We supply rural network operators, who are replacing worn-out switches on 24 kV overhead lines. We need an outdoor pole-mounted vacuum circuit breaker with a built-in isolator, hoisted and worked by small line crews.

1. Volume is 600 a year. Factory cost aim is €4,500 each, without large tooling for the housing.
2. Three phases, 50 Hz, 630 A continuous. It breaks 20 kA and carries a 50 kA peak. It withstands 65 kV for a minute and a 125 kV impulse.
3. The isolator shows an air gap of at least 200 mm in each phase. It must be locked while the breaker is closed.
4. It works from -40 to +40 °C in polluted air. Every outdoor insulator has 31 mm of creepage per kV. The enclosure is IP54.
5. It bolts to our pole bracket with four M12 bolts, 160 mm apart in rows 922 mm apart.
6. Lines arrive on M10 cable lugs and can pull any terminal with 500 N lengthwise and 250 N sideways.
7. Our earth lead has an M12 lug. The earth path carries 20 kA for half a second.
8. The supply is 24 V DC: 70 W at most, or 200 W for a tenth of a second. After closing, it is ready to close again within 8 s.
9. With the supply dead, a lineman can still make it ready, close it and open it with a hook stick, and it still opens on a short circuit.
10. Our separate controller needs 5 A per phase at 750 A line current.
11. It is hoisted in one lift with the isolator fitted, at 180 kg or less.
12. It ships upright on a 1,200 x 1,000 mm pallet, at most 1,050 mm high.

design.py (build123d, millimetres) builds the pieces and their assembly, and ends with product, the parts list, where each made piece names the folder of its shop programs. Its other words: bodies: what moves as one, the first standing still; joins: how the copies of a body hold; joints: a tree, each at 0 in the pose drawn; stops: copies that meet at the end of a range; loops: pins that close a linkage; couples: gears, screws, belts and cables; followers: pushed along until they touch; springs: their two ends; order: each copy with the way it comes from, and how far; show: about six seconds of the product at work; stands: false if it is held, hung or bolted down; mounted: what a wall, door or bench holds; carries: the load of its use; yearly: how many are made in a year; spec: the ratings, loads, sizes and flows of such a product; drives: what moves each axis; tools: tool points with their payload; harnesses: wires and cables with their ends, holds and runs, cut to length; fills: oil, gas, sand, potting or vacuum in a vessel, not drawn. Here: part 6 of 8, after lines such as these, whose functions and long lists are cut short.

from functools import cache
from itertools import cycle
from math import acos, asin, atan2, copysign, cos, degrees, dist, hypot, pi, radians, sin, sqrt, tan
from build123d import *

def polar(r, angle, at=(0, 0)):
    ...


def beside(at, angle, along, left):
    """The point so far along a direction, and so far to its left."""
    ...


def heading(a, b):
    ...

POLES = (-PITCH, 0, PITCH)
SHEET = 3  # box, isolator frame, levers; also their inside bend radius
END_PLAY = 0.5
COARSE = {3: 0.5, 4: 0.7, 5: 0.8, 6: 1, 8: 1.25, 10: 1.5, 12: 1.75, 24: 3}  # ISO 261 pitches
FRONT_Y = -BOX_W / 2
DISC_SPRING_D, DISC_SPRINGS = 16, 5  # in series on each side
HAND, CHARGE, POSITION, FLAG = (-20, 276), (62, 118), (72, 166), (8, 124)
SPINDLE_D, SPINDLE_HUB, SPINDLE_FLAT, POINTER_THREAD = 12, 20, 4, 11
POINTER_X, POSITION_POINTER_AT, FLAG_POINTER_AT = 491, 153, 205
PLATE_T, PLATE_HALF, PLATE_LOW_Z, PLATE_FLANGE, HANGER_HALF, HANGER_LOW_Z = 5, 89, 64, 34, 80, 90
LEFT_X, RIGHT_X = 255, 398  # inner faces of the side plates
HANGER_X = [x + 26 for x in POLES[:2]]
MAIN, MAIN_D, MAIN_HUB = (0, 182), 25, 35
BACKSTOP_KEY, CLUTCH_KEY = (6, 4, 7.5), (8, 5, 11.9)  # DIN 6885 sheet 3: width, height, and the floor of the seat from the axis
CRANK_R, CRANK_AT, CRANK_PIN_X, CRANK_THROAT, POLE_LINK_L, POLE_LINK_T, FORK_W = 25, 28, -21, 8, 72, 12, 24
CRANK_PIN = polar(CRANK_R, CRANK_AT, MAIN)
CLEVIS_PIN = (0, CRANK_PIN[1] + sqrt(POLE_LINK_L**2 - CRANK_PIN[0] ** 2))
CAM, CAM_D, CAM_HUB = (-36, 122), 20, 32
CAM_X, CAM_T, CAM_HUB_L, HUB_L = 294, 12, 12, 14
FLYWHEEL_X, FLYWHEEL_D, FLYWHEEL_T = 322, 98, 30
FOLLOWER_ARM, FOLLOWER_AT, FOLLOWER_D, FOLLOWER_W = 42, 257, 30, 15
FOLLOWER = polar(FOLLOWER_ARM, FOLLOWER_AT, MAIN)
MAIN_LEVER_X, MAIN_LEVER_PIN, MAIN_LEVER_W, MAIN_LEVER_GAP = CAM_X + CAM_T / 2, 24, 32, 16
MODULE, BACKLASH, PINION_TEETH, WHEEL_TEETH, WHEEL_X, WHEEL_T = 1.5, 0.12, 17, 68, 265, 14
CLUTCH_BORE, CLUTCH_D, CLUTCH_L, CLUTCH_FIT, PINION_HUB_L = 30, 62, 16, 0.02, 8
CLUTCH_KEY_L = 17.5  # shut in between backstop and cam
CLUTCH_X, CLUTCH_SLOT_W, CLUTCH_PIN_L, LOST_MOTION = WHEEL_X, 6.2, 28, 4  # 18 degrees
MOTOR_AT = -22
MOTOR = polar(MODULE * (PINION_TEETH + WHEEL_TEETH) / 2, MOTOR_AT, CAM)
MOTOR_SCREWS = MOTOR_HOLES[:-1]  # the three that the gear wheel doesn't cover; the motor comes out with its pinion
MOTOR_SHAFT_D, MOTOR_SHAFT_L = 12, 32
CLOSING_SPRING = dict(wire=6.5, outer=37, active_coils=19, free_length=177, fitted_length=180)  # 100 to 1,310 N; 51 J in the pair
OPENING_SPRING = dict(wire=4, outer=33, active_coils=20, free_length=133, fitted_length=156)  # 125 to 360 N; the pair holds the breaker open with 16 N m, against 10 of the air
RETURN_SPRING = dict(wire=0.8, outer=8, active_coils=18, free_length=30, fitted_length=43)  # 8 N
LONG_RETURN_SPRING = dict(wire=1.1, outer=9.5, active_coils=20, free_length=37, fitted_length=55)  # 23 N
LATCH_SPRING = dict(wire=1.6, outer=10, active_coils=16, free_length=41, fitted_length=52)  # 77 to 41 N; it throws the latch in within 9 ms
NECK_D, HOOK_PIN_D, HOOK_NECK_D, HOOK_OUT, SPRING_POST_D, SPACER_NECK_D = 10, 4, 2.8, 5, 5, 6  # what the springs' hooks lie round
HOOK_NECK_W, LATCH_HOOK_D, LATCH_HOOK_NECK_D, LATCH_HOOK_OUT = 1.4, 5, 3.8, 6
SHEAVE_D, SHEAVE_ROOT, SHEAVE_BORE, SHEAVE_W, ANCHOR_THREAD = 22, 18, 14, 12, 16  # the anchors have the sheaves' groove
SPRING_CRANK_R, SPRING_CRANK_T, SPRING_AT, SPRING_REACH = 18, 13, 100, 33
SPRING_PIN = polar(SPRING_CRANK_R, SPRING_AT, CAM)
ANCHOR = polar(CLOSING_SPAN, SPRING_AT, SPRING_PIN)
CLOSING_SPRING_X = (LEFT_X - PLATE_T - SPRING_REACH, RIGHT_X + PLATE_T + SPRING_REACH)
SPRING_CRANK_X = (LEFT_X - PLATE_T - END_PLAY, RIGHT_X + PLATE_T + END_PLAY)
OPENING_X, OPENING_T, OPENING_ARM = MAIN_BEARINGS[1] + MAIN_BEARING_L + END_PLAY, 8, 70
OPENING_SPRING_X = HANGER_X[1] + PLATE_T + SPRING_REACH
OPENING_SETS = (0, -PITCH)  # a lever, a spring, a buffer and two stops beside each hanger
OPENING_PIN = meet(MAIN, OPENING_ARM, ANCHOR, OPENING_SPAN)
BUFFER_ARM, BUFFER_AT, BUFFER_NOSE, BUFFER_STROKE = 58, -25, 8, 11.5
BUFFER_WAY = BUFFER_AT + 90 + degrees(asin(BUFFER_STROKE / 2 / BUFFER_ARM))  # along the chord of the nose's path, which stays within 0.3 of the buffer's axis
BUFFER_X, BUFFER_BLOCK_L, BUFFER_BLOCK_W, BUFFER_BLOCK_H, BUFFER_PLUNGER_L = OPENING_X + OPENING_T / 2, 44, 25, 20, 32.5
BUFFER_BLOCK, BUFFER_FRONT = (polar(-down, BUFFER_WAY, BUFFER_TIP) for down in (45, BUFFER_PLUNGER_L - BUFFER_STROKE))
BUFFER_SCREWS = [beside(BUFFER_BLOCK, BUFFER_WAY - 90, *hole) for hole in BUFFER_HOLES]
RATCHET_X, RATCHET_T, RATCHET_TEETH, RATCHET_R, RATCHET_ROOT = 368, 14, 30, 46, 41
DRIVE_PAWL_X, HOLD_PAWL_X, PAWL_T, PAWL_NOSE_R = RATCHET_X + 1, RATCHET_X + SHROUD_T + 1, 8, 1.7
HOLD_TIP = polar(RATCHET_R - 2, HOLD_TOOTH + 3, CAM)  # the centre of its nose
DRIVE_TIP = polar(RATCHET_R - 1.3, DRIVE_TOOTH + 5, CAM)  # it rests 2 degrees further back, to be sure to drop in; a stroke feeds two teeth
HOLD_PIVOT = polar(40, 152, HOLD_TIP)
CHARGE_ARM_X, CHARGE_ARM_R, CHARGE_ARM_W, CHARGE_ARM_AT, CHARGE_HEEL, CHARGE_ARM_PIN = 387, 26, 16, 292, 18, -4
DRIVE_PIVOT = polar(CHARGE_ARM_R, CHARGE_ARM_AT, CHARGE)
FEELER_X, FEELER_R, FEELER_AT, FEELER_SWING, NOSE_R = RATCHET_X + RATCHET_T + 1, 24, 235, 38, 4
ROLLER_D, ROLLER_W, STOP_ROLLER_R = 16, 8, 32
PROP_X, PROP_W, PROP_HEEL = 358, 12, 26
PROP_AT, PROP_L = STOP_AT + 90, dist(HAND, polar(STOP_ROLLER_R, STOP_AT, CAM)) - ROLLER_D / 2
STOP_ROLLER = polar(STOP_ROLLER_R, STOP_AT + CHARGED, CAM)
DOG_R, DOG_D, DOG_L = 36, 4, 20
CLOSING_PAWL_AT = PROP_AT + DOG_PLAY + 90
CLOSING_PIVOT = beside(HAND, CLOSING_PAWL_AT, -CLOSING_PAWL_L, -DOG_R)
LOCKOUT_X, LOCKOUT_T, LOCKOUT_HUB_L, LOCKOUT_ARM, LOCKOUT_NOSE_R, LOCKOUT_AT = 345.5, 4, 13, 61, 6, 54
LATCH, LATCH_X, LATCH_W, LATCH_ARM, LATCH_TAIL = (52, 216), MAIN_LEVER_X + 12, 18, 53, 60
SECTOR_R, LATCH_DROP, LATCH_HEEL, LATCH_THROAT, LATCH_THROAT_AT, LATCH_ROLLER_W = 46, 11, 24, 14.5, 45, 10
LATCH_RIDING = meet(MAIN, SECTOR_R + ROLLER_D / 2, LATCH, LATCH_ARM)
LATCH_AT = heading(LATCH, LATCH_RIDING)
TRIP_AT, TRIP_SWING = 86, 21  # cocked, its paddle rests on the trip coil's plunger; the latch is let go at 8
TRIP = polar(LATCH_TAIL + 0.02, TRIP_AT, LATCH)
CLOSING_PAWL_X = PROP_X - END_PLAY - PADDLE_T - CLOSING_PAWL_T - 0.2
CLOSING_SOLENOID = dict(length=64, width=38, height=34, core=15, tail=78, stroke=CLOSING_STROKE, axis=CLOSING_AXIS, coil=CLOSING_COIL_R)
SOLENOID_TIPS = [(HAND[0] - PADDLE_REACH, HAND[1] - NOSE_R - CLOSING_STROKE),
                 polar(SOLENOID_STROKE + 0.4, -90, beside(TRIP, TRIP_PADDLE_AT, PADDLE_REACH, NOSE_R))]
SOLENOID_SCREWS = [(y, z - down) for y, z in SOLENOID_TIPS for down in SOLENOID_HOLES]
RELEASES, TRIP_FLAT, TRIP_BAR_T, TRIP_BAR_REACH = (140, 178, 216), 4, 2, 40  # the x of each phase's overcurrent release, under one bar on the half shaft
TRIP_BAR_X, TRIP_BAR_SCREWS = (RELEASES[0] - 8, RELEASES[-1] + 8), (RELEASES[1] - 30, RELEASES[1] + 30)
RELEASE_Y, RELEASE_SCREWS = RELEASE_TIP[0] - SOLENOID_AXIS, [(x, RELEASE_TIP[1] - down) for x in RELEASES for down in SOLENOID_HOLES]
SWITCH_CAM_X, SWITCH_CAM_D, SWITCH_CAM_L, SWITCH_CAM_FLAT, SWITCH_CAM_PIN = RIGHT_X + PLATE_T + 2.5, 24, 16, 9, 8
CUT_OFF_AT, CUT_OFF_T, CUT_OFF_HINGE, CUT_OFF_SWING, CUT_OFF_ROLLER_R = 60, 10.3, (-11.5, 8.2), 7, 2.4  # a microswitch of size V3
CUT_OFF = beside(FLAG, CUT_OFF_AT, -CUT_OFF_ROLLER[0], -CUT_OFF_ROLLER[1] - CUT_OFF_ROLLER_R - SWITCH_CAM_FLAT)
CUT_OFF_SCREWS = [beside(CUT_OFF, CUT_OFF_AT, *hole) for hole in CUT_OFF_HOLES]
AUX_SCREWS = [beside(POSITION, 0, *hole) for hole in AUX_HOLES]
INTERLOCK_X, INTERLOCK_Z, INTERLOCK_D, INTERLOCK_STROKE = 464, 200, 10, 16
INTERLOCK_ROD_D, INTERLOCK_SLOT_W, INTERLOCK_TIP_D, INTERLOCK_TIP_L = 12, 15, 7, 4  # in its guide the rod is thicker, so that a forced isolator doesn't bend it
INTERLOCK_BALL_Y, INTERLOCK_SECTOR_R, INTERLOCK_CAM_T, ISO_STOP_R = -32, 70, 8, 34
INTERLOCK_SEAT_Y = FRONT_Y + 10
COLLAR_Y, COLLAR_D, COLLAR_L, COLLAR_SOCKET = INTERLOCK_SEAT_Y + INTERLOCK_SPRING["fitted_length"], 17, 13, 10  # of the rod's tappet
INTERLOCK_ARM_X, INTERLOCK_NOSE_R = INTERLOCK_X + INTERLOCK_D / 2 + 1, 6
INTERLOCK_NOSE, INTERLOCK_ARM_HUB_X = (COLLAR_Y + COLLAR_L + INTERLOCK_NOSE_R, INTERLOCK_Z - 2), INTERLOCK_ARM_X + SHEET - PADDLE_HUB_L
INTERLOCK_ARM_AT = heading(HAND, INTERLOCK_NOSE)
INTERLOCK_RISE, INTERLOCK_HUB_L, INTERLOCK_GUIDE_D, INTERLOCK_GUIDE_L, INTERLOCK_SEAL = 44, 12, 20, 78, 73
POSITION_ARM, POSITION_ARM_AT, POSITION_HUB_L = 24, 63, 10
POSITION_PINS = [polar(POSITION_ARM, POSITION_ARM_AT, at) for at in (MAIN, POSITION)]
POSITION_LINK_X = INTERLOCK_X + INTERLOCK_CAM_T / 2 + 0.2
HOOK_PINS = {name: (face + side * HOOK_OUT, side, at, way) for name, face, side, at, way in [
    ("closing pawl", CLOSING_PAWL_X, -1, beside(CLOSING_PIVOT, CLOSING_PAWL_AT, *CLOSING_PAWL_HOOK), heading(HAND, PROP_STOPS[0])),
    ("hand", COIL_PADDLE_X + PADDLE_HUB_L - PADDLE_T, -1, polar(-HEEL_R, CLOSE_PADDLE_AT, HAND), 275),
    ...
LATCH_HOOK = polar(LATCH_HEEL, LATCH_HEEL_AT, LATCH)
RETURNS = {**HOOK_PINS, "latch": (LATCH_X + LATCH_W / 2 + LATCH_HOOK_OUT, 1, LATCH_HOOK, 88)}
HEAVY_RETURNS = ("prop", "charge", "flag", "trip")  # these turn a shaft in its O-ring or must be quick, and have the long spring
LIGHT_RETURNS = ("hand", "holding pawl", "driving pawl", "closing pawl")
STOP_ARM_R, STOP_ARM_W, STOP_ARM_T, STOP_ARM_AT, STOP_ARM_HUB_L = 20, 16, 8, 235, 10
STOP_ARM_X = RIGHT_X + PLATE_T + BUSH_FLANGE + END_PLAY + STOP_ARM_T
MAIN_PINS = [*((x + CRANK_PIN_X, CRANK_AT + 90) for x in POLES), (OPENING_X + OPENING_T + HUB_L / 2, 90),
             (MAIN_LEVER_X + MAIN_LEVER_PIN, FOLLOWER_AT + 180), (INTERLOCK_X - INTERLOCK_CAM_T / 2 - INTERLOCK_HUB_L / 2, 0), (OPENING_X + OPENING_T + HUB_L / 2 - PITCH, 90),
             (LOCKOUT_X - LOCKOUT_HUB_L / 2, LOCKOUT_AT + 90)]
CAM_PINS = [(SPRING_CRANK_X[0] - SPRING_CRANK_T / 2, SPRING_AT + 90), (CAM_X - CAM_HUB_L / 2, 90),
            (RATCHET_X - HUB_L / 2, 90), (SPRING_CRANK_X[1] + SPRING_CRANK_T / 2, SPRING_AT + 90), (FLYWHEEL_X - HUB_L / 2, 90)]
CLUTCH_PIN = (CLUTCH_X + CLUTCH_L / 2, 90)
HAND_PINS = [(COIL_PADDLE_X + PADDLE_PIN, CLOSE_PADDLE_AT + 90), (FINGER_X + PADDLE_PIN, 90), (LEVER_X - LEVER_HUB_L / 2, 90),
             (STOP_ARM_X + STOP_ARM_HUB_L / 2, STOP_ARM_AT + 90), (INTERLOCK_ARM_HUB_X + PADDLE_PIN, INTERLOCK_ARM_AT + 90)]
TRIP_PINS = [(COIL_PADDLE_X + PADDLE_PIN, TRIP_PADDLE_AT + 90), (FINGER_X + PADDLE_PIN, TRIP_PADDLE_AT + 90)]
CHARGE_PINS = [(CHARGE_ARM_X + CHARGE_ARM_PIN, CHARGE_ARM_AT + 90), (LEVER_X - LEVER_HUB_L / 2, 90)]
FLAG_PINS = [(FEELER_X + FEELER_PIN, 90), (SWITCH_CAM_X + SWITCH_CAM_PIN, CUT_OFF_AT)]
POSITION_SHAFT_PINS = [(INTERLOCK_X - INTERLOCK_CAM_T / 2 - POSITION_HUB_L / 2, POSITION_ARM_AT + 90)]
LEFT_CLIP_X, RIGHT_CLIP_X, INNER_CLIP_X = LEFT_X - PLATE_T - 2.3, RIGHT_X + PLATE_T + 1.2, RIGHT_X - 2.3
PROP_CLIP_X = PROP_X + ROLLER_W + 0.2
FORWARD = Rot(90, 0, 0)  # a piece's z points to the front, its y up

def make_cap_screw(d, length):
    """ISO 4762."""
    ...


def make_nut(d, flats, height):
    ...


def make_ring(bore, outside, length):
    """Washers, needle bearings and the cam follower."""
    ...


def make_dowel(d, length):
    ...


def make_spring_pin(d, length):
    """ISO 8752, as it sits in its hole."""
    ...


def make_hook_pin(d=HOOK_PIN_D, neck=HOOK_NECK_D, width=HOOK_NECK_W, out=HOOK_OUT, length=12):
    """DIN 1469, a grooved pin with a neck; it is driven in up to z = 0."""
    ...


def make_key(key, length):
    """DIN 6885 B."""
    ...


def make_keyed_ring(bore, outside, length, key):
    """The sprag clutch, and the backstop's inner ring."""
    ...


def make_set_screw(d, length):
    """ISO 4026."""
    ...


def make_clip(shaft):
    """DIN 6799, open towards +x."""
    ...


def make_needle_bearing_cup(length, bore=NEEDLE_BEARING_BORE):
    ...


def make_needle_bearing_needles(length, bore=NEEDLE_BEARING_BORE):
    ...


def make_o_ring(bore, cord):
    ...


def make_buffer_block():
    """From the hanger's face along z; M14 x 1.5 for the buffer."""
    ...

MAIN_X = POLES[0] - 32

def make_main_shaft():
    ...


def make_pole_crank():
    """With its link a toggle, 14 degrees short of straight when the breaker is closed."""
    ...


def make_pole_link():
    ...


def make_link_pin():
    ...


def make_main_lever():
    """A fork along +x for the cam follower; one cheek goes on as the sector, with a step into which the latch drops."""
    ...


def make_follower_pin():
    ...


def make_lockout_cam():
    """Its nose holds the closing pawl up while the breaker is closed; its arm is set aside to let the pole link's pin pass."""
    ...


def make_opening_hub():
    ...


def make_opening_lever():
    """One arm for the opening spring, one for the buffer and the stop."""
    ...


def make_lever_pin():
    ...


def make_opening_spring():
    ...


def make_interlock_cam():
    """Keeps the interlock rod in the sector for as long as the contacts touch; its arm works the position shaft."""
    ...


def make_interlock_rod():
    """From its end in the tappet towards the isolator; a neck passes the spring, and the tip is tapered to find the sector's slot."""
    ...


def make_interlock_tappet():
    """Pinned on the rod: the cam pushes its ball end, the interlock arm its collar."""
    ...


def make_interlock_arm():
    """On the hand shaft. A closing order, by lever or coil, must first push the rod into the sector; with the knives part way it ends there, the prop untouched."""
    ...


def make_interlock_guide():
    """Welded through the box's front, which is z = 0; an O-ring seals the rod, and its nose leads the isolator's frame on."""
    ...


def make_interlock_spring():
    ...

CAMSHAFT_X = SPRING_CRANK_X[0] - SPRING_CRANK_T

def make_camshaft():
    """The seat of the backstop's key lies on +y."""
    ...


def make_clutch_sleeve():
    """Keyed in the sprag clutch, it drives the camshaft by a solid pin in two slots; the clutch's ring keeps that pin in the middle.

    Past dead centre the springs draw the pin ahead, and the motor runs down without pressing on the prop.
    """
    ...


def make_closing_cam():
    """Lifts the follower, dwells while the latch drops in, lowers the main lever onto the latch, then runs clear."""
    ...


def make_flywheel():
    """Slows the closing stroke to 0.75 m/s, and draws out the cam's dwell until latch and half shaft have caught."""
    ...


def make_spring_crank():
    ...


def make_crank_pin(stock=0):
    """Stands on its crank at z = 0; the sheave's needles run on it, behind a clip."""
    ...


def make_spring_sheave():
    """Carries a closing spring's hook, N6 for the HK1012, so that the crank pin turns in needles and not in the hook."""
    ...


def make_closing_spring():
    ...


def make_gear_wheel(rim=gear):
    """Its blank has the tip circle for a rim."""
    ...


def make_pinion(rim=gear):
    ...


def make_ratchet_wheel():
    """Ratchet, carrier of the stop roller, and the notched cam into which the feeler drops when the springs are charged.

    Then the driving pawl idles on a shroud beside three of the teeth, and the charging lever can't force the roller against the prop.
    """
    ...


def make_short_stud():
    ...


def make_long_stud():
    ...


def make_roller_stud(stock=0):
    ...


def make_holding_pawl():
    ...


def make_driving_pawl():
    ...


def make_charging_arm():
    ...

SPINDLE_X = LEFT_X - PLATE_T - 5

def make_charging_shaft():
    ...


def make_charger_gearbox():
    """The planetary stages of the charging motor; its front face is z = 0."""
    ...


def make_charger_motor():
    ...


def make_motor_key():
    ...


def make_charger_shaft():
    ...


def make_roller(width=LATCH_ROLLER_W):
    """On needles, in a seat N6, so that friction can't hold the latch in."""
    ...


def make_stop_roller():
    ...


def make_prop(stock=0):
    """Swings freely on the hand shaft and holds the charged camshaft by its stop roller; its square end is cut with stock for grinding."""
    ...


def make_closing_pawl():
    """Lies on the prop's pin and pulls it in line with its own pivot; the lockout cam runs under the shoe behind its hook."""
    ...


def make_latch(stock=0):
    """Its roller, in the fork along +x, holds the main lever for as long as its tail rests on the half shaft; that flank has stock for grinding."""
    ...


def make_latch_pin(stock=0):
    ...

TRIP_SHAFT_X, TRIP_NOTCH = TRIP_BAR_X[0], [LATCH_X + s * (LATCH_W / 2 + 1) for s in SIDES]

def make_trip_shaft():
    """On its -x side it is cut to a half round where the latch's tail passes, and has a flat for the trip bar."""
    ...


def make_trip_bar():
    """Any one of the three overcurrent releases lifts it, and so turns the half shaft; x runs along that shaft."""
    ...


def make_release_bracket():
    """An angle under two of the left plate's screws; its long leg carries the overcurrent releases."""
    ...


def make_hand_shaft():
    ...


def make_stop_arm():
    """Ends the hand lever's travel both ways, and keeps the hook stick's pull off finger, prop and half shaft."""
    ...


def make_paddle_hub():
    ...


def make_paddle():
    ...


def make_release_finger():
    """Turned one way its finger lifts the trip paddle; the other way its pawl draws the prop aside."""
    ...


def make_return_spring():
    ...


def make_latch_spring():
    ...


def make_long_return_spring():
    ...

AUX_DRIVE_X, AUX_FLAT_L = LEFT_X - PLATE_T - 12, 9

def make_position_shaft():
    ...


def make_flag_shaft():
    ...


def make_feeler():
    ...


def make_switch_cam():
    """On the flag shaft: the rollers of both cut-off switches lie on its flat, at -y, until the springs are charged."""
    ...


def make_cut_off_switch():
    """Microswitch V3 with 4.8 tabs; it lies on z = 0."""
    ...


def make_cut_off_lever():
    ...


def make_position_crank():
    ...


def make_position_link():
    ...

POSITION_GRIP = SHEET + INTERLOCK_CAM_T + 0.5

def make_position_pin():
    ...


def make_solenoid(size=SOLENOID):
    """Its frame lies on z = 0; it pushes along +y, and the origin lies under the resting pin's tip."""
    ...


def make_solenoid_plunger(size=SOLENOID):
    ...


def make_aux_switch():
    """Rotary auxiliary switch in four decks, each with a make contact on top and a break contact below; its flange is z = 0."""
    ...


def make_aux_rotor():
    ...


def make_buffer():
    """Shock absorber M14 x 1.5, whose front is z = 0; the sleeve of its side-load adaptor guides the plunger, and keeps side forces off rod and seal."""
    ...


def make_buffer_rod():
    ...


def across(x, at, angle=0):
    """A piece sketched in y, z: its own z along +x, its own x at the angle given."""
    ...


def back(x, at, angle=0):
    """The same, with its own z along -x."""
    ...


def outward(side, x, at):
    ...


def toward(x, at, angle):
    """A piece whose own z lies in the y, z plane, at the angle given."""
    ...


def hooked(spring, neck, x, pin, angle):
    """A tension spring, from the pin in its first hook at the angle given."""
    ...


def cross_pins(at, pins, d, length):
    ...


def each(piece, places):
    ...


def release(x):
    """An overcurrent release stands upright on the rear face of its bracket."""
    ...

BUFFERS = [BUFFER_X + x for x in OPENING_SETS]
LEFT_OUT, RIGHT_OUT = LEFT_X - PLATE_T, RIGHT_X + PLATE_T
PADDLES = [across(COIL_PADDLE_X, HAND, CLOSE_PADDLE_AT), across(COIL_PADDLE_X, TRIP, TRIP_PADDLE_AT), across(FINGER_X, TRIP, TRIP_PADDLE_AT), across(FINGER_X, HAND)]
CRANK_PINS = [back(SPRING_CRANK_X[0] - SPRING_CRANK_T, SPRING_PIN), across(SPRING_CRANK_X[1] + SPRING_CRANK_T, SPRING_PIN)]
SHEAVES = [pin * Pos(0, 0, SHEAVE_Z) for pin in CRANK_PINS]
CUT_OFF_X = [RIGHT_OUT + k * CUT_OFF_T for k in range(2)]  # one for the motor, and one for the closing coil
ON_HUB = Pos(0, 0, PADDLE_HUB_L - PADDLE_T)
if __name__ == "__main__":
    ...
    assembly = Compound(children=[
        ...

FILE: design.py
        *each(make_buffer_block(), [across(x + PLATE_T, BUFFER_BLOCK, BUFFER_WAY - 90) for x in HANGER_X[::-1]]),  # Buffer block
        *each(make_cap_screw(6, 16), [back(x, at) for x in HANGER_X[::-1] for at in BUFFER_SCREWS]),  # Buffer screw
        *each(make_buffer(), [toward(x, BUFFER_FRONT, BUFFER_WAY) for x in BUFFERS]),  # Buffer
        *each(make_buffer_rod(), [toward(x, BUFFER_FRONT, BUFFER_WAY) * Pos(0, 0, -BUFFER_STROKE) for x in BUFFERS]),  # Buffer rod
        *each(make_nut(14, 17, 5), [toward(x, BUFFER_BLOCK, BUFFER_WAY + 180) * Pos(0, 0, BUFFER_BLOCK_H / 2) for x in BUFFERS]),  # Buffer nut

        across(MAIN_X, MAIN) * make_main_shaft(),  # Main shaft-1
        *each(make_pole_crank(), [across(x, MAIN, CRANK_AT) for x in POLES]),  # Pole crank
        *each(make_pole_link(), [across(x - POLE_LINK_T / 2, CRANK_PIN, heading(CRANK_PIN, CLEVIS_PIN)) for x in POLES]),  # Pole link
        *each(make_link_pin(), [*(across(x - FORK_W / 2, CRANK_PIN) for x in POLES), *(back(x + FORK_W / 2, CLEVIS_PIN) for x in POLES)]),  # Link pin
        *each(make_clip(10), [across(x + FORK_W / 2 + END_PLAY, CRANK_PIN, CRANK_AT + 180) for x in POLES]),  # Link pin clip
        *each(make_clip(10), [back(x - FORK_W / 2 - END_PLAY, CLEVIS_PIN, 180) for x in POLES]),  # Link pin clip
        across(MAIN_LEVER_X, MAIN, FOLLOWER_AT) * make_main_lever(),  # Main lever-1
        across(MAIN_LEVER_X - FOLLOWER_W / 2, FOLLOWER) * make_ring(10, FOLLOWER_D, FOLLOWER_W),  # Cam follower-1
        across(MAIN_LEVER_X - MAIN_LEVER_W / 2, FOLLOWER) * make_follower_pin(),  # Follower pin-1
        across(MAIN_LEVER_X + MAIN_LEVER_W / 2 + END_PLAY, FOLLOWER, 90) * make_clip(10),  # Follower pin clip-1
        across(LOCKOUT_X, MAIN, LOCKOUT_AT) * make_lockout_cam(),  # Lockout cam-1
        *each(make_opening_hub(), [across(OPENING_X + x, MAIN) for x in OPENING_SETS]),  # Opening hub
        *each(make_lever_pin(), [across(OPENING_X + OPENING_T + x, OPENING_PIN) for x in OPENING_SETS]),  # Lever pin
        *each(make_opening_lever(), [across(OPENING_X + x, MAIN) for x in OPENING_SETS]),  # Opening lever
        *each(make_opening_spring(), [hooked(OPENING_SPRING, NECK_D, OPENING_SPRING_X + x, OPENING_PIN, heading(OPENING_PIN, ANCHOR)) for x in OPENING_SETS]),  # Opening spring
        across(INTERLOCK_X - INTERLOCK_CAM_T / 2, MAIN) * make_interlock_cam(),  # Interlock cam-1
        *cross_pins(MAIN, MAIN_PINS, 8, 32),  # Main cross pin
        Pos(INTERLOCK_X, FRONT_Y, INTERLOCK_Z) * FORWARD * make_interlock_guide(),  # Interlock guide-1
        Pos(INTERLOCK_X, FRONT_Y - INTERLOCK_SEAL, INTERLOCK_Z) * FORWARD * make_o_ring(INTERLOCK_ROD_D, 2),  # Interlock seal-1
        Pos(INTERLOCK_X, COLLAR_Y + COLLAR_SOCKET, INTERLOCK_Z) * FORWARD * Rot(0, 0, 90) * make_interlock_rod(),  # Interlock rod-1
        toward(INTERLOCK_X, (COLLAR_Y, INTERLOCK_Z), 0) * Rot(0, 0, 90) * make_interlock_tappet(),  # Interlock tappet-1
        across(INTERLOCK_X - 8, (COLLAR_Y + COLLAR_SOCKET / 2, INTERLOCK_Z)) * make_spring_pin(4, 16),  # Tappet pin-1
        toward(INTERLOCK_X, (INTERLOCK_SEAT_Y, INTERLOCK_Z), 0) * make_interlock_spring(),  # Interlock spring-1

        across(CAMSHAFT_X, CAM) * make_camshaft(),  # Camshaft-1
        across(CAM_X, CAM) * make_closing_cam(),  # Closing cam-1
        across(FLYWHEEL_X, CAM) * make_flywheel(),  # Flywheel-1
        across(RATCHET_X, CAM) * make_ratchet_wheel(),  # Ratchet wheel-1
        across(CLUTCH_X, CAM) * make_clutch_sleeve(),  # Clutch sleeve-1
        toward(CLUTCH_PIN[0], CAM, CLUTCH_PIN[1]) * Pos(0, 0, -CLUTCH_PIN_L / 2) * make_dowel(6, CLUTCH_PIN_L),  # Clutch pin-1
        across(CLUTCH_X + (CLUTCH_L - CLUTCH_KEY_L) / 2, CAM) * make_key(CLUTCH_KEY, CLUTCH_KEY_L),  # Clutch key-1
        across(CLUTCH_X, CAM) * make_keyed_ring(CLUTCH_BORE, CLUTCH_D, CLUTCH_L, CLUTCH_KEY),  # Sprag clutch-1
        across(WHEEL_X, CAM, MOTOR_AT) * make_gear_wheel(),  # Gear wheel-1
        *each(make_spring_crank(), [back(SPRING_CRANK_X[0], CAM, SPRING_AT), across(SPRING_CRANK_X[1], CAM, SPRING_AT)]),  # Spring crank
        *each(make_crank_pin(), CRANK_PINS),  # Crank pin
        *each(make_needle_bearing_cup(SHEAVE_W, NECK_D), SHEAVES),  # Sheave bearing
        *each(make_needle_bearing_needles(SHEAVE_W, NECK_D), SHEAVES),  # Sheave bearing needles
        *each(make_spring_sheave(), SHEAVES),  # Spring sheave
        *each(make_clip(NECK_D), [sheave * Pos(0, 0, SHEAVE_W + 0.2) for sheave in SHEAVES]),  # Sheave clip
        *cross_pins(CAM, CAM_PINS, 6, 30),  # Cam cross pin
        *each(make_closing_spring(), [hooked(CLOSING_SPRING, SHEAVE_ROOT, x, SPRING_PIN, SPRING_AT) for x in CLOSING_SPRING_X]),  # Closing spring
        across(LEFT_OUT, MOTOR, MOTOR_AT) * make_charger_motor(),  # Charging motor-1
        across(LEFT_OUT, MOTOR, MOTOR_AT) * make_charger_gearbox(),  # Charging motor gearbox-1
        across(LEFT_OUT, MOTOR, MOTOR_AT) * make_charger_shaft(),  # Charging motor shaft-1
        across(LEFT_OUT, MOTOR, MOTOR_AT) * make_motor_key(),  # Motor key-1
        *each(make_cap_screw(5, 12), [across(LEFT_X, beside(MOTOR, MOTOR_AT, *at)) for at in MOTOR_SCREWS]),  # Motor screw
        across(WHEEL_X - 1, MOTOR, MOTOR_AT) * make_pinion(),  # Pinion-1
        toward(WHEEL_X - 5, polar(MOTOR_SHAFT_D / 2 + 6, MOTOR_AT + 90, MOTOR), MOTOR_AT + 90) * make_set_screw(4, 6),  # Pinion screw-1
        across(PROP_X, STOP_ROLLER) * make_roller_stud(),  # Roller stud-1
        across(DRIVE_PAWL_X, DRIVE_PIVOT) * make_short_stud(),  # Short stud-1
        across(HOLD_PAWL_X, HOLD_PIVOT) * make_long_stud(),  # Long stud-1
        *each(make_clip(8), [across(x - 0.9, at, way) for x, at, way in ((PROP_X, STOP_ROLLER, 180), (DRIVE_PAWL_X, DRIVE_PIVOT, 180), (HOLD_PAWL_X, HOLD_PIVOT, 0))]),  # Stud clip
        across(HOLD_PAWL_X, HOLD_PIVOT, heading(HOLD_PIVOT, HOLD_TIP)) * make_holding_pawl(),  # Holding pawl-1
        across(DRIVE_PAWL_X, DRIVE_PIVOT, heading(DRIVE_PIVOT, DRIVE_TIP)) * make_driving_pawl(),  # Driving pawl-1
        across(CHARGE_ARM_X, CHARGE, CHARGE_ARM_AT) * make_charging_arm(),  # Charging arm-1
        across(SPINDLE_X, CHARGE) * make_charging_shaft(),  # Charging shaft-1
        *cross_pins(CHARGE, CHARGE_PINS, 4, SPINDLE_HUB),  # Charging cross pin

        across(PROP_X, STOP_ROLLER) * make_stop_roller(),  # Stop roller-1
        across(PROP_X, STOP_ROLLER) * make_needle_bearing_cup(ROLLER_W),  # Stop bearing-1
        across(PROP_X, STOP_ROLLER) * make_needle_bearing_needles(ROLLER_W),  # Stop bearing needles-1
        across(LATCH_X - LATCH_ROLLER_W / 2, LATCH_RIDING) * make_roller(),  # Roller-1
        across(LATCH_X - LATCH_ROLLER_W / 2, LATCH_RIDING) * make_needle_bearing_cup(LATCH_ROLLER_W),  # Latch bearing-1
        across(LATCH_X - LATCH_ROLLER_W / 2, LATCH_RIDING) * make_needle_bearing_needles(LATCH_ROLLER_W),  # Latch bearing needles-1
        across(PROP_X, HAND, PROP_AT) * make_prop(),  # Closing prop-1
        across(PROP_CLIP_X, HAND) * make_clip(SPINDLE_D),  # Prop clip-1

        across(LATCH_X, LATCH, LATCH_AT) * make_latch(),  # Latch-1
        across(LATCH_X - LATCH_W / 2, LATCH_RIDING) * make_latch_pin(),  # Latch pin-1
        across(LATCH_X + LATCH_W / 2 + 0.2, LATCH_RIDING) * make_clip(8),  # Latch pin clip-1
        across(LATCH_X + LATCH_W / 2, LATCH_HOOK) * make_hook_pin(LATCH_HOOK_D, LATCH_HOOK_NECK_D, LATCH_SPRING["wire"], LATCH_HOOK_OUT, 16),  # Latch hook pin-1
        across(TRIP_SHAFT_X, TRIP, TRIP_AT) * make_trip_shaft(),  # Trip shaft-1
        toward(0, polar(-TRIP_FLAT, TRIP_AT, TRIP), TRIP_AT + 180) * make_trip_bar(),  # Trip bar-1
        *each(make_cap_screw(4, 10), [toward(x, polar(-TRIP_FLAT - TRIP_BAR_T, TRIP_AT, TRIP), TRIP_AT + 180) for x in TRIP_BAR_SCREWS]),  # Trip bar screw
        Location() * make_release_bracket(),  # Release bracket-1
        *each(make_solenoid(), [release(x) for x in RELEASES]),  # Overcurrent release
        *each(make_solenoid_plunger(), [release(x) for x in RELEASES]),  # Release plunger
        *each(make_cap_screw(4, 6), [Pos(x, RELEASE_Y - SHEET, z) * FORWARD for x, z in RELEASE_SCREWS]),  # Release screw
        across(SPINDLE_X, HAND) * make_hand_shaft(),  # Hand shaft-1
        back(STOP_ARM_X, HAND, STOP_ARM_AT) * make_stop_arm(),  # Stop arm-1
        *each(make_paddle_hub(), [*PADDLES, across(INTERLOCK_ARM_HUB_X, HAND, INTERLOCK_ARM_AT)]),  # Paddle hub
        across(INTERLOCK_ARM_X, HAND, INTERLOCK_ARM_AT) * make_interlock_arm(),  # Interlock arm-1
        *each(make_paddle(), [place * ON_HUB for place in PADDLES[:-1]]),  # Paddle
        PADDLES[-1] * ON_HUB * make_release_finger(),  # Release finger-1
        back(PROP_X + ROLLER_W, polar(DOG_R, PROP_AT, HAND), PROP_AT) * make_spring_pin(DOG_D, DOG_L),  # Dog pin-1
        across(CLOSING_PAWL_X, CLOSING_PIVOT, CLOSING_PAWL_AT) * make_closing_pawl(),  # Closing pawl-1
        across(CLOSING_PAWL_X - 0.1, CLOSING_PIVOT) * make_position_pin(),  # Pawl pin-1
        across(CLOSING_PAWL_X - 0.1 + POSITION_GRIP, CLOSING_PIVOT) * make_clip(8),  # Pawl pin clip-1
        *cross_pins(HAND, HAND_PINS, 4, SPINDLE_HUB),  # Hand cross pin
        *cross_pins(TRIP, TRIP_PINS, 4, SPINDLE_HUB),  # Trip cross pin
        across(LEFT_X, SOLENOID_TIPS[0]) * make_solenoid(CLOSING_SOLENOID),  # Closing solenoid-1
        across(LEFT_X, SOLENOID_TIPS[0]) * make_solenoid_plunger(CLOSING_SOLENOID),  # Closing plunger-1
        across(LEFT_X, SOLENOID_TIPS[1]) * make_solenoid(),  # Release solenoid-1
        across(LEFT_X, SOLENOID_TIPS[1]) * make_solenoid_plunger(),  # Solenoid plunger-1
        *each(make_cap_screw(4, 8), [back(LEFT_OUT, at) for at in SOLENOID_SCREWS]),  # Solenoid screw
        *each(make_return_spring(), [hooked(RETURN_SPRING, HOOK_NECK_D, x, at, way) for x, _, at, way in map(RETURNS.get, LIGHT_RETURNS)]),  # Return spring
        *each(make_long_return_spring(), [hooked(LONG_RETURN_SPRING, HOOK_NECK_D, x, at, way) for x, _, at, way in map(RETURNS.get, HEAVY_RETURNS)]),  # Long return spring
        hooked(LATCH_SPRING, LATCH_HOOK_NECK_D, RETURNS["latch"][0], *RETURNS["latch"][2:]) * make_latch_spring(),  # Latch spring-1
        *each(make_hook_pin(), [outward(side, side * x - HOOK_OUT, at) for x, side, at, _ in HOOK_PINS.values()]),  # Hook pin
        across(AUX_DRIVE_X, POSITION, POSITION_POINTER_AT) * make_position_shaft(),  # Position shaft-1
        across(INTERLOCK_X - INTERLOCK_CAM_T / 2, POSITION, POSITION_ARM_AT) * make_position_crank(),  # Position crank-1
        *cross_pins(POSITION, POSITION_SHAFT_PINS, 4, SPINDLE_HUB),  # Position cross pin
        across(POSITION_LINK_X, POSITION_PINS[0], heading(MAIN, POSITION)) * make_position_link(),  # Position link-1
        *each(make_position_pin(), [back(POSITION_LINK_X + SHEET + 0.1, at) for at in POSITION_PINS]),  # Position pin
        *each(make_clip(8), [back(POSITION_LINK_X + SHEET + 0.1 - POSITION_GRIP, at, POSITION_ARM_AT + 180) for at in POSITION_PINS]),  # Position pin clip
        across(LEFT_OUT, POSITION) * make_aux_switch(),  # Auxiliary switch-1
        across(LEFT_OUT, POSITION, POSITION_POINTER_AT) * make_aux_rotor(),  # Auxiliary switch rotor-1
        *each(make_cap_screw(4, 10), [across(LEFT_X, at) for at in AUX_SCREWS]),  # Switch screw
        across(FEELER_X, FLAG, FLAG_POINTER_AT) * make_flag_shaft(),  # Flag shaft-1
        across(FEELER_X, FLAG) * make_feeler(),  # Feeler-1
        *cross_pins(FLAG, FLAG_PINS, 4, SPINDLE_HUB),  # Flag cross pin
        across(SWITCH_CAM_X, FLAG, CUT_OFF_AT) * make_switch_cam(),  # Switch cam-1
        *each(make_cut_off_switch(), [across(x, CUT_OFF, CUT_OFF_AT) for x in CUT_OFF_X]),  # Cut-off switch
        *each(make_cut_off_lever(), [across(x, CUT_OFF, CUT_OFF_AT) for x in CUT_OFF_X]),  # Cut-off switch lever
        *each(make_cap_screw(3, 25), [across(CUT_OFF_X[-1] + CUT_OFF_T, at) for at in CUT_OFF_SCREWS]),  # Cut-off screw
        *each(make_clip(SPINDLE_D), [across(LEFT_CLIP_X, at, 90) for at in (HAND, TRIP)]),  # Spindle clip
        *each(make_clip(SPINDLE_D), [*(across(RIGHT_CLIP_X, at, 180) for at in (CHARGE, FLAG, POSITION)), across(INNER_CLIP_X, POSITION, 180)]),  # Spindle clip
    ])

# ---------------------------------------------------------------- product
PHASES = (1, 2, 3)
COLOURS = ("Red", "Green", "Yellow")
X, Y, Z = [1, 0, 0], [0, 1, 0], [0, 0, 1]
LEFT, FRONT, DOWN = [-1, 0, 0], [0, -1, 0], [0, 0, -1]
PAINT, SILICONE, ZINC, BLACK = "#b4babf paint", "#909296 rubber", "zinc steel", "blackened steel"
S235, S355, C45, CASE, STAINLESS = "mild steel S235", "structural steel S355", "steel C45", "case-hardening steel 16MnCr5", "stainless steel 304"
A2 = {"material": "stainless steel A2", "finish": "stainless steel"}  # fasteners in the weather


def made(material, finish, *names, **more):
    return {name: {"folder": name.lower().replace(" ", "_"), "material": material, "finish": finish, **more} for name in names}


def bought(what, *names, **more):
    return {name: {"bought": what, **more} for name in names}


def thread(d, start, end, male=False, pitch=None):
    return {"male": male, "d": d, "pitch": pitch or COARSE[d], "from": start, "to": end}


def axial(d, z0, z1, male=False, pitch=None, at=(0, 0)):
    return thread(d, [*at, z0], [*at, z1], male, pitch)


def copies(name, *numbers):
    return [f"{name}-{n}" for n in numbers]


def first(name, count):
    return copies(name, *range(1, count + 1))


def ones(*names, n=1):
    return [f"{name}-{n}" for name in names]


def pair(name, n):
    return copies(name, 2 * n - 1, 2 * n)


def four(name, n):
    return copies(name, *range(4 * n - 3, 4 * n + 1))


def knife_discs(n):
    """The four stacks of a knife, each from its bar outwards: left and right at the hinge, then at the tip."""
    return first("Disc spring", 4 * DISC_SPRINGS * n)[-4 * DISC_SPRINGS:]


def needle_bearing(size, name, cup_grams, needle_grams):
    unit = f"drawn cup needle bearing {size}"
    return {**bought(unit, name, material="case-hardened sheet steel", finish="bright steel", grams=cup_grams),
            **bought(unit, f"{name} needles", material="bearing steel 100Cr6 needles in a steel cage", finish="bright steel", grams=needle_grams)}


def way(angle, length=1):
    return [0, *polar(length, angle)]


def joined(how, to, these):
    return [[copy, to, how] for copy in these]


def put(these, source=None, travel=40, **more):
    return {"put": [these] if isinstance(these, str) else these, **({"from": source, "travel": travel} if source else {}), **more}


def aside(name, steps, source=None, travel=40, **more):
    return [{"group": name, "steps": steps}, put("@" + name, source, travel, **more)]


def on_hub(lever, sleeve, source, travel, *pins):
    """A lever is welded on its hub before that slides onto the shaft."""
    return aside(lever.lower(), [put(sleeve), *(put(copy, X) for copy in (lever, *pins))], source, travel)


PIECES = {
    **made(S235, PAINT, "Hood", "Floor", "End frame", "Roof bar", "Lifting lug", "Left foot", "Right foot", "End cover", "Control cover", "Hatch", "Rear hatch", "Lacing bar", "Wall boss",
           "Wall bar", "Beam", "Beam stiffener", "Post sleeve", "Strap", "Frame flange", "Cheek", "Cheek boss", "Stop plate", "Guide steady", "Crank hub", "Crank arm", "Flange hub", "Lever flange",
           "Beam lug", "Detent lug", "Lead duct"),
    **made(S235, ZINC, "Left plate", "Right plate", "Hanger", "Main boss", "Cam boss", "Buffer block", "Position link", "Hook lever", "Rod eye", "Terminal plate",
           "Release bracket", "Trip bar", "Paddle", "Paddle hub", "Release finger", "Flywheel", "Interlock arm", "Lever tube", "Tube flange", "Roof shim", "Backstop boss", "Latch tube"),
    **made(S235, "grey zinc steel", "Post foot", "Post head"),
    **made(S355, ZINC, "Spring anchor", "Opening lever", "Opening hub", "Long stud", "Charging stop", "Hand stop", "Main stop", "Tension post"),
    **made(C45, ZINC, "Spacer", "Necked spacer", "Pole link", "Switch cam", "Plunger", "Cup gland", "Spring cup", "Rod stud", "Position pin", "Short post", "Long post"),
    **made("alloy steel 42CrMo4", ZINC, "Lockout cam", "Pole crank", "Interlock cam", "Spring crank", "Charging arm", "Stop arm", "Feeler", "Position crank", "Clevis"),  # casting grade
    **made(C45, ZINC, "Pawl pin", folder="position_pin"),
    **made("alloy steel 42CrMo4", BLACK, "Link pin", "Follower pin", "Lever pin", "Short stud", "Prop stop", "Clutch sleeve", "Latch axle"),
    **made(C45, BLACK, "Main shaft", "Camshaft", "Trip shaft"), **made("alloy steel 42CrMo4", "grey steel", "Gear wheel", "Pinion"),
    **made(CASE, BLACK, "Closing cam", "Main lever", "Ratchet wheel", "Latch", "Closing prop", "Holding pawl", "Driving pawl", "Roller", "Stop roller", "Roller stud",
           "Latch pin", "Crank pin", "Spring sheave", "Closing pawl"),
    **made("stainless steel 17-4PH", "stainless steel", "Hand shaft", "Charging shaft"),  # bar as sold, H1150
    **made("stainless steel 17-4PH", "chrome", "Interlock rod"),  # H1150, hard-chromed
    **made(STAINLESS, "stainless steel", "Isolator shaft", "Position shaft", "Flag shaft", "Lever hub", "Hand lever", "Charging lever",
           "Interlock guide", "Tail tube", "Lead bend", "Rod pin", "Knife spacer", "Blind nut", "Isolator stop", "Interlock sector", "Sector hub", "Knife stay", "Earth pad"),
    **made(STAINLESS, "#f2b826 paint", "Pointer"),
    **made("stainless steel 304L", "stainless steel", "End cup", "Arc shield", "Bellows shield", "Fixed stem insert", "Moving stem insert"),
    **made("stainless steel 316L", "stainless steel", "Bellows"),
    **made("spring steel", ZINC, "Closing spring", "Opening spring", "Contact spring", "Return spring", "Long return spring", "Latch spring", "Interlock spring"),
    **made("brass C360", "brass", "Pole insert", "CT nut"), **made("brass C360", "nickel-plated", "Shaft gland"), **made("bronze CuAl10", "bronze", "Interlock tappet", "Friction pad"),
    **made("copper OFHC", "silver", "Fixed stem", "Moving stem"),
    **made("copper-chromium contact", "copper", "Fixed contact", "Moving contact"),
    **made("copper ETP", "silver", "Top terminal", "Lower conductor", "Conductor head", "Stem clamp", "Hinge block", "Knife bar", "Jaw", "Line pad"),
    **made("copper ETP", "tin-plated", "Bond strap"),
    **made("laminated busbar copper", "silver", "Foil link", flexible=True),
    **made("aluminium 6061-T6", "aluminium", "Rod guide"),
    **made("ceramic Al2O3", "white ceramic", "Envelope"),
    **made("PA6", "white plastic", "Stem guide"),
    **made("cast epoxy", "#96989b plastic", "Pole body", "CT body"),
    **made("cast epoxy", "#8a3b26 plastic", "Drive rod"),
    **made("pultruded GRP", "#b9c48f plastic", "Post core", "Push rod core"),
    **made("silicone HTV", SILICONE, "Pole skin", "CT skin", "Post skin", "Push rod skin", "Cushion"),
    **made("foam", "black rubber", "End gasket", "Hatch gasket", "Rear hatch gasket", "Pole gasket"),  # closed-cell EPDM
    **made("grain-oriented electrical steel", "steel", "CT core"),
    **made("copper winding", "copper", "CT winding"),
    **{f"{colour} {kind} cap": {"folder": f"{kind}_cap", "material": "silicone", "finish": f"{shade} rubber"}
       for kind, shades in (("pole", ("#c42a2a", "#0b625c", "#ebd920")), ("knife", ("#e0282a", "#17703f", "#fbdc28"))) for colour, shade in zip(COLOURS, shades)},
    **bought("ISO4017 M12x50", "Post bolt", **A2), **bought("ISO4017 M10x20", "Foot bolt", **A2), **bought("ISO4017 M10x25 with thread lock", "Frame bolt", **A2),
    **bought("ISO4762 M10x25 with thread lock", "Pole bolt", **A2),  # a bit ratchet reaches them beside roof bars and hangers, and over the mechanism
    **bought("ISO4017 M8x20 with thread lock", "Roof screw"), **bought("ISO4017 M6x20", "Flange bolt", **A2),
    **bought("shoulder screw ISO 7379 8 x 30, M6", "Knife bolt", **A2, grams=19),
    **bought("weld stud ISO 13918 M4 x 10", "Guide stud", **A2, grams=1), **bought("lock nut ISO 10511 M4", "Guide nut", **A2, grams=1), **bought("ISO7089 M4", "Guide washer", **A2),
    **bought("ISO4017 M12x20", "Earth bolt", **A2), **bought("ISO4017 M8x40", "Clamp bolt", **A2), **bought("ISO4017 M8x35", "Tail bolt", **A2),
    **bought("ISO4032 M8", "Clamp nut", "Tail nut", **A2),
    **bought("ISO4017 M10x20 with thread lock", "Anchor bolt"), **bought("ISO4017 M6x12 with thread lock", "Guide screw"), **bought("ISO4026 M8x40 with thread lock", "Tension screw"),
    **bought("ISO7089 M10", "Anchor washer"), **bought("ISO7089 M8", "Roof washer"),
    **bought("large washer ISO 7093, 6.4 x 18 x 1.6", "Spacer washer", material="steel", finish=ZINC, grams=2.8),
    **bought("ISO4762 M10x30", "Terminal screw", **A2), **bought("ISO4762 M8x25", "Foil link screw", **A2), **bought("ISO4017 M8x25", "Pad screw", **A2),
    **bought("ISO4762 M6x16 with thread lock", "Spacer screw", "Buffer screw"),
    **bought("ISO4762 M5x12 with thread lock", "Motor screw"), **bought("ISO4762 M4x8 with thread lock", "Solenoid screw"), **bought("ISO4762 M4x6 with thread lock", "Release screw"),
    **bought("ISO4762 M4x10 with thread lock", "Trip bar screw", "Switch screw"), **bought("ISO4762 M3x25 with thread lock", "Cut-off screw"),
    **bought("ISO7045 M5x8", "Cover screw", "Hatch screw", "Rear hatch screw", **A2), **bought("ISO7045 M5x10 with thread lock", "Pointer screw", "Rail screw", **A2),
    **bought("ISO4026 M4x6 with thread lock", "Pinion screw"), **bought("ISO7040 M12", "Friction nut", **A2),
    **bought("parallel key DIN 6885 A 4 x 4 x 20", "Motor key", material=C45, finish="steel", grams=2.4),
    **bought("ISO4032 M5", "Rail nut", **A2), **bought("ISO4032 M12", "Earth nut", **A2), **bought("ISO4035 M12", "Clevis nut"), **bought("ISO4032 M10", "Foot nut", **A2),
    **bought("ISO4032 M6", "Flange nut", **A2), **bought("ISO4017 M6x10", "Wall screw", **A2), **bought("ISO7040 M6", "Knife nut", **A2),
    **bought("ISO7089 M12", "Earth washer", "Post washer", **A2), **bought("ISO7089 M10", "Pole washer", **A2), **bought("ISO7089 M6", "Wall washer", "Knife washer", **A2),
    **bought("serrated lock washer DIN 6798 A 6.4, pressed flat", "Earth lock washer", **A2, grams=0.4),  # its teeth cut through the paint
    **bought("toothed contact lock washer NFE 25-511 M10, pressed flat", "Foot washer", "Frame washer", **A2, grams=3.7),  # they bond feet and isolator frame to the box
    **bought("conical spring washer DIN 6796 10, pressed to 9 kN", "Terminal washer", **A2, grams=6.5),
    **bought("conical spring washer DIN 6796 8, pressed flat", "Foil link washer", "Tail bolt washer", "Tail nut washer", "Pad washer", "Clamp washer", **A2, grams=3.1),
    **bought("conical spring washer DIN 6796 12, pressed to 9 kN", "Stem washer", **A2, grams=12.4),
    **bought("conical spring washer DIN 6796 12, pressed flat", "Earth spring washer", **A2, grams=12.4),
    **bought("hat rail 35 x 7.5, EN 60715, slotted, 225 long", "Terminal rail", material="galvanised steel", finish=ZINC, grams=72),
    **bought("end stop for hat rail, screw clamp", "End stop", material="PA6-GF30 V0", finish="grey plastic", grams=9),
    **bought("rail terminal 4 mm2 32 A with shorting link", "CT terminal", material="PA6-GF30 V0", finish="light grey plastic", grams=8.7),
    **bought("rail terminal 4 mm2 for earth, bonded to the rail", "Earth terminal", material="PA6-GF30 V0", finish="#8fb532 plastic", grams=13),
    **bought("screw terminal for hat rail, 2.5 mm2 24 A", "Control terminal", material="PA6-GF30 V0", finish="light grey plastic", grams=7.3),
    **bought("interval timer relay for hat rail, one pulse of 0.1 s, 24 V 6 A", "Anti-pumping relay", material="PA6-GF30 V0", finish="light grey plastic", grams=33),
    **bought("three-phase overcurrent and inrush relay for hat rail, CT-powered, 5 A, pick-up 5 to 40 A, delay 0.04 to 1 s", "Overcurrent relay",
             material="PC", finish="light grey plastic", grams=240),
    **bought("impulse counter for hat rail, 24 V 0.25 W, 6 figures", "Operation counter", material="PC", finish="light grey plastic", grams=55),
    **bought("panel receptacle M23, 19 pins, 8 A, IP67, M25 x 1.5 with seal", "Control socket", material="brass", finish="nickel-plated", grams=55),
    **bought("panel receptacle M23 for CT circuits, 6 pins in pairs that short themselves when unplugged, 20 A, IP67, M25 x 1.5 with seal", "CT socket",
             material="brass", finish="nickel-plated", grams=58),
    **bought("locknut M25 x 1.5", "Control socket nut", "CT socket nut", material="brass", finish="nickel-plated", grams=8),
    **bought("breather vent M12 x 1.5 with membrane and seal, IP68", "Breather", **A2, grams=16),
    **bought("locknut M12 x 1.5", "Breather nut", material="brass", finish="nickel-plated", grams=2),
    **bought("getter ring 62 x 50 x 0.5, zirconium alloy on stainless strip", "Getter", material="stainless steel 304L", finish="grey steel", grams=3.6),
    **bought("DIN6799 6", "Stud clip", "Position pin clip", "Latch pin clip", "Pawl pin clip"), **bought("DIN6799 7", "Link pin clip", "Sheave clip", "Follower pin clip"),
    **bought("DIN6799 9", "Prop clip", "Spindle clip"), **bought("DIN6799 6", "Rod pin clip", **A2),
    **bought("hardened dowel pin ISO 8734 6 x 28", "Clutch pin", material="hardened steel", finish="bright steel", grams=6.2),
    **bought("parallel key DIN 6885 B 8 x 5, cut to 17.5", "Clutch key", material=C45, finish="steel", grams=5),
    **bought("parallel key DIN 6885 B 6 x 4 x 14", "Backstop key", material=C45, finish="steel", grams=2.6),
    **bought("spring pin ISO 8752 4 x 16", "Tappet pin", material="stainless spring steel", finish="stainless steel", grams=1),
    **bought("spring pin ISO 8752 8 x 32", "Main cross pin", material="spring steel", finish=ZINC, grams=7.7),
    **bought("spring pin ISO 8752 8 x 32, stainless", "Isolator cross pin", material="stainless spring steel", finish="stainless steel", grams=7.7),
    **bought("spring pin ISO 8752 6 x 30", "Cam cross pin", material="spring steel", finish=ZINC, grams=4.1),
    **bought("spring pin ISO 8752 4 x 20", "Hand cross pin", "Trip cross pin", "Charging cross pin", "Position cross pin", "Flag cross pin", "Dog pin",
             material="stainless spring steel", finish="stainless steel", grams=1.2),
    **bought("grooved pin with neck DIN 1469 4 x 12", "Hook pin", material="steel", finish=ZINC, grams=1.1),
    **bought("grooved pin with neck DIN 1469 5 x 16", "Latch hook pin", material="steel", finish=ZINC, grams=2.3),
    **bought("ORING 12x2", "Shaft seal", "Interlock seal"), **bought("ORING 22x2", "CT seal"),
    **bought("weld stud M12 x 20", "Earth stud", material="stainless steel", finish="stainless steel", grams=18),
    **bought("sealing washer 20 x 24 x 1", "Shaft gland washer", material="HDPE", finish="grey plastic", grams=0.13),
    **bought("locknut M20 x 1.5", "Shaft gland nut", material="brass", finish="nickel-plated", grams=4),
    **bought("tube gland M16 x 1.5 for 10 mm tube, with seal, IP68", "Lead gland", material="brass", finish="nickel-plated", grams=30),
    **bought("locknut M16 x 1.5", "Lead gland nut", material="brass", finish="nickel-plated", grams=2),
    **bought("locknut M14 x 1.5", "Buffer nut", material="steel", finish=BLACK, grams=4),
    **bought("compression union for 10 mm tube", "Lead union", material="stainless steel", finish="stainless steel", grams=24),
    **bought("disc spring DIN 2093 B, 16 x 8.2 x 0.6, 1.05 high, 300 N at 0.8", "Disc spring", material="stainless spring steel", finish="stainless steel", grams=0.7, flexible=True),
    **bought("disc spring DIN 2093 B, 25 x 12.2 x 0.9", "Friction spring", material="stainless spring steel", finish="stainless steel", grams=2.6),
    **bought("ball spring plunger M24 x 48, ball 15, stroke 5.5, 127 to 237 N, with thread lock", "Detent", **A2, grams=125),
    **bought("ball spring plunger M24 x 48, ball 15, stroke 5.5, 127 to 237 N, with thread lock", "Detent ball", material="hardened stainless steel", finish="stainless steel", grams=13.7),
    **needle_bearing("HK0808, 8 x 12 x 8", "Stop bearing", 1.49, 1.22), **needle_bearing("HK0810, 8 x 12 x 10", "Latch bearing", 1.65, 1.35),
    **needle_bearing("HK1012, 10 x 14 x 12", "Sheave bearing", 2.64, 2.16),
    **bought("aligning needle bearing RPNA25/42, 25 x 42 x 20", "Main bearing", material="bearing steel", finish="bright steel", grams=86),
    **bought("drawn cup needle bearing HK2012, 20 x 26 x 12", "Cam bearing", material="bearing steel", finish="bright steel", grams=14),
    **bought("yoke track roller NATR10, 10 x 30 x 15", "Cam follower", material="bearing steel", finish="bright steel", grams=64),
    **bought("sprag clutch CSK30 P with keyway, 30 x 62 x 16, 138 N m", "Sprag clutch", material="bearing steel", finish="bright steel", grams=200),
    **bought("one-way ball bearing CSK20 P with keyway, 20 x 47 x 14, 50 N m", "Backstop bearing", material="bearing steel", finish="bright steel", grams=73),
    **bought("one-way ball bearing CSK20 P with keyway, 20 x 47 x 14, 50 N m", "Backstop bearing inner ring", material="bearing steel", finish="bright steel", grams=37),
    **bought("flanged composite bush 12 x 14 x 7, flange 20", "Spindle bush", material="mild steel strip with sintered bronze and PTFE lining", finish="tin-plated steel", grams=3.35),
    **bought("flanged sintered bush 16 x 22 x 16, flange 28 x 3", "Plunger bush", material="sintered bronze", finish="bronze", grams=23.6),
    **bought("flanged sintered bush 25 x 32 x 20, flange 39 x 3.5", "Isolator bush", material="sintered bronze", finish="bronze", grams=50.4),
    **bought("planetary gear motor 56 mm, 24 V, 30 rpm, 10 N m, keyed shaft", "Charging motor", material="zinc steel", finish="grey zinc steel", grams=900),
    **bought("planetary gear motor 56 mm, 24 V, 30 rpm, 10 N m, keyed shaft", "Charging motor gearbox", material="steel and zinc", finish="steel", grams=799.5),
    **bought("planetary gear motor 56 mm, 24 V, 30 rpm, 10 N m, keyed shaft", "Charging motor shaft", material=C45, finish="steel", grams=35),
    **bought("release solenoid 24 V, 120 W for 0.1 s, 40 N, frame 50 x 36 x 31, stroke 11, spring return", "Release solenoid", material="zinc steel and copper", finish=ZINC, grams=207),
    **bought("release solenoid 24 V, 120 W for 0.1 s, 40 N, frame 50 x 36 x 31, stroke 11, spring return", "Solenoid plunger", material="steel", finish="steel", grams=38),
    **bought("closing solenoid 24 V, 120 W for 0.1 s, 110 N, frame 64 x 38 x 34, stroke 14, spring return", "Closing solenoid", material="zinc steel and copper", finish=ZINC, grams=305),
    **bought("closing solenoid 24 V, 120 W for 0.1 s, 110 N, frame 64 x 38 x 34, stroke 14, spring return", "Closing plunger", material="steel", finish="steel", grams=68),
    **bought("overcurrent release solenoid 5 A for 0.1 s, 25 N, frame 50 x 36 x 31, stroke 11, spring return", "Overcurrent release", material="zinc steel and copper", finish=ZINC, grams=207),
    **bought("overcurrent release solenoid 5 A for 0.1 s, 25 N, frame 50 x 36 x 31, stroke 11, spring return", "Release plunger", material="steel", finish="steel", grams=38),
    **bought("changeover microswitch V3 with roller lever, 16 A 250 V", "Cut-off switch", material="PBT-GF30", finish="black plastic", grams=6.1),
    **bought("changeover microswitch V3 with roller lever, 16 A 250 V", "Cut-off switch lever", material=STAINLESS, finish="stainless steel", grams=0.8),
    **bought("rotary auxiliary switch 4 NO + 4 NC, 10 A 250 V", "Auxiliary switch", material="bakelite", finish="black plastic", grams=140),
    **bought("rotary auxiliary switch 4 NO + 4 NC, 10 A 250 V", "Auxiliary switch rotor", material="steel", finish="steel", grams=20),
    **bought("industrial shock absorber M14 x 1.5, stroke 12.5, 20 N m, with side-load adaptor", "Buffer", material="steel", finish=BLACK, grams=95),
    **bought("industrial shock absorber M14 x 1.5, stroke 12.5, 20 N m, with side-load adaptor", "Buffer rod", material="hardened steel", finish="chrome", grams=13),
}
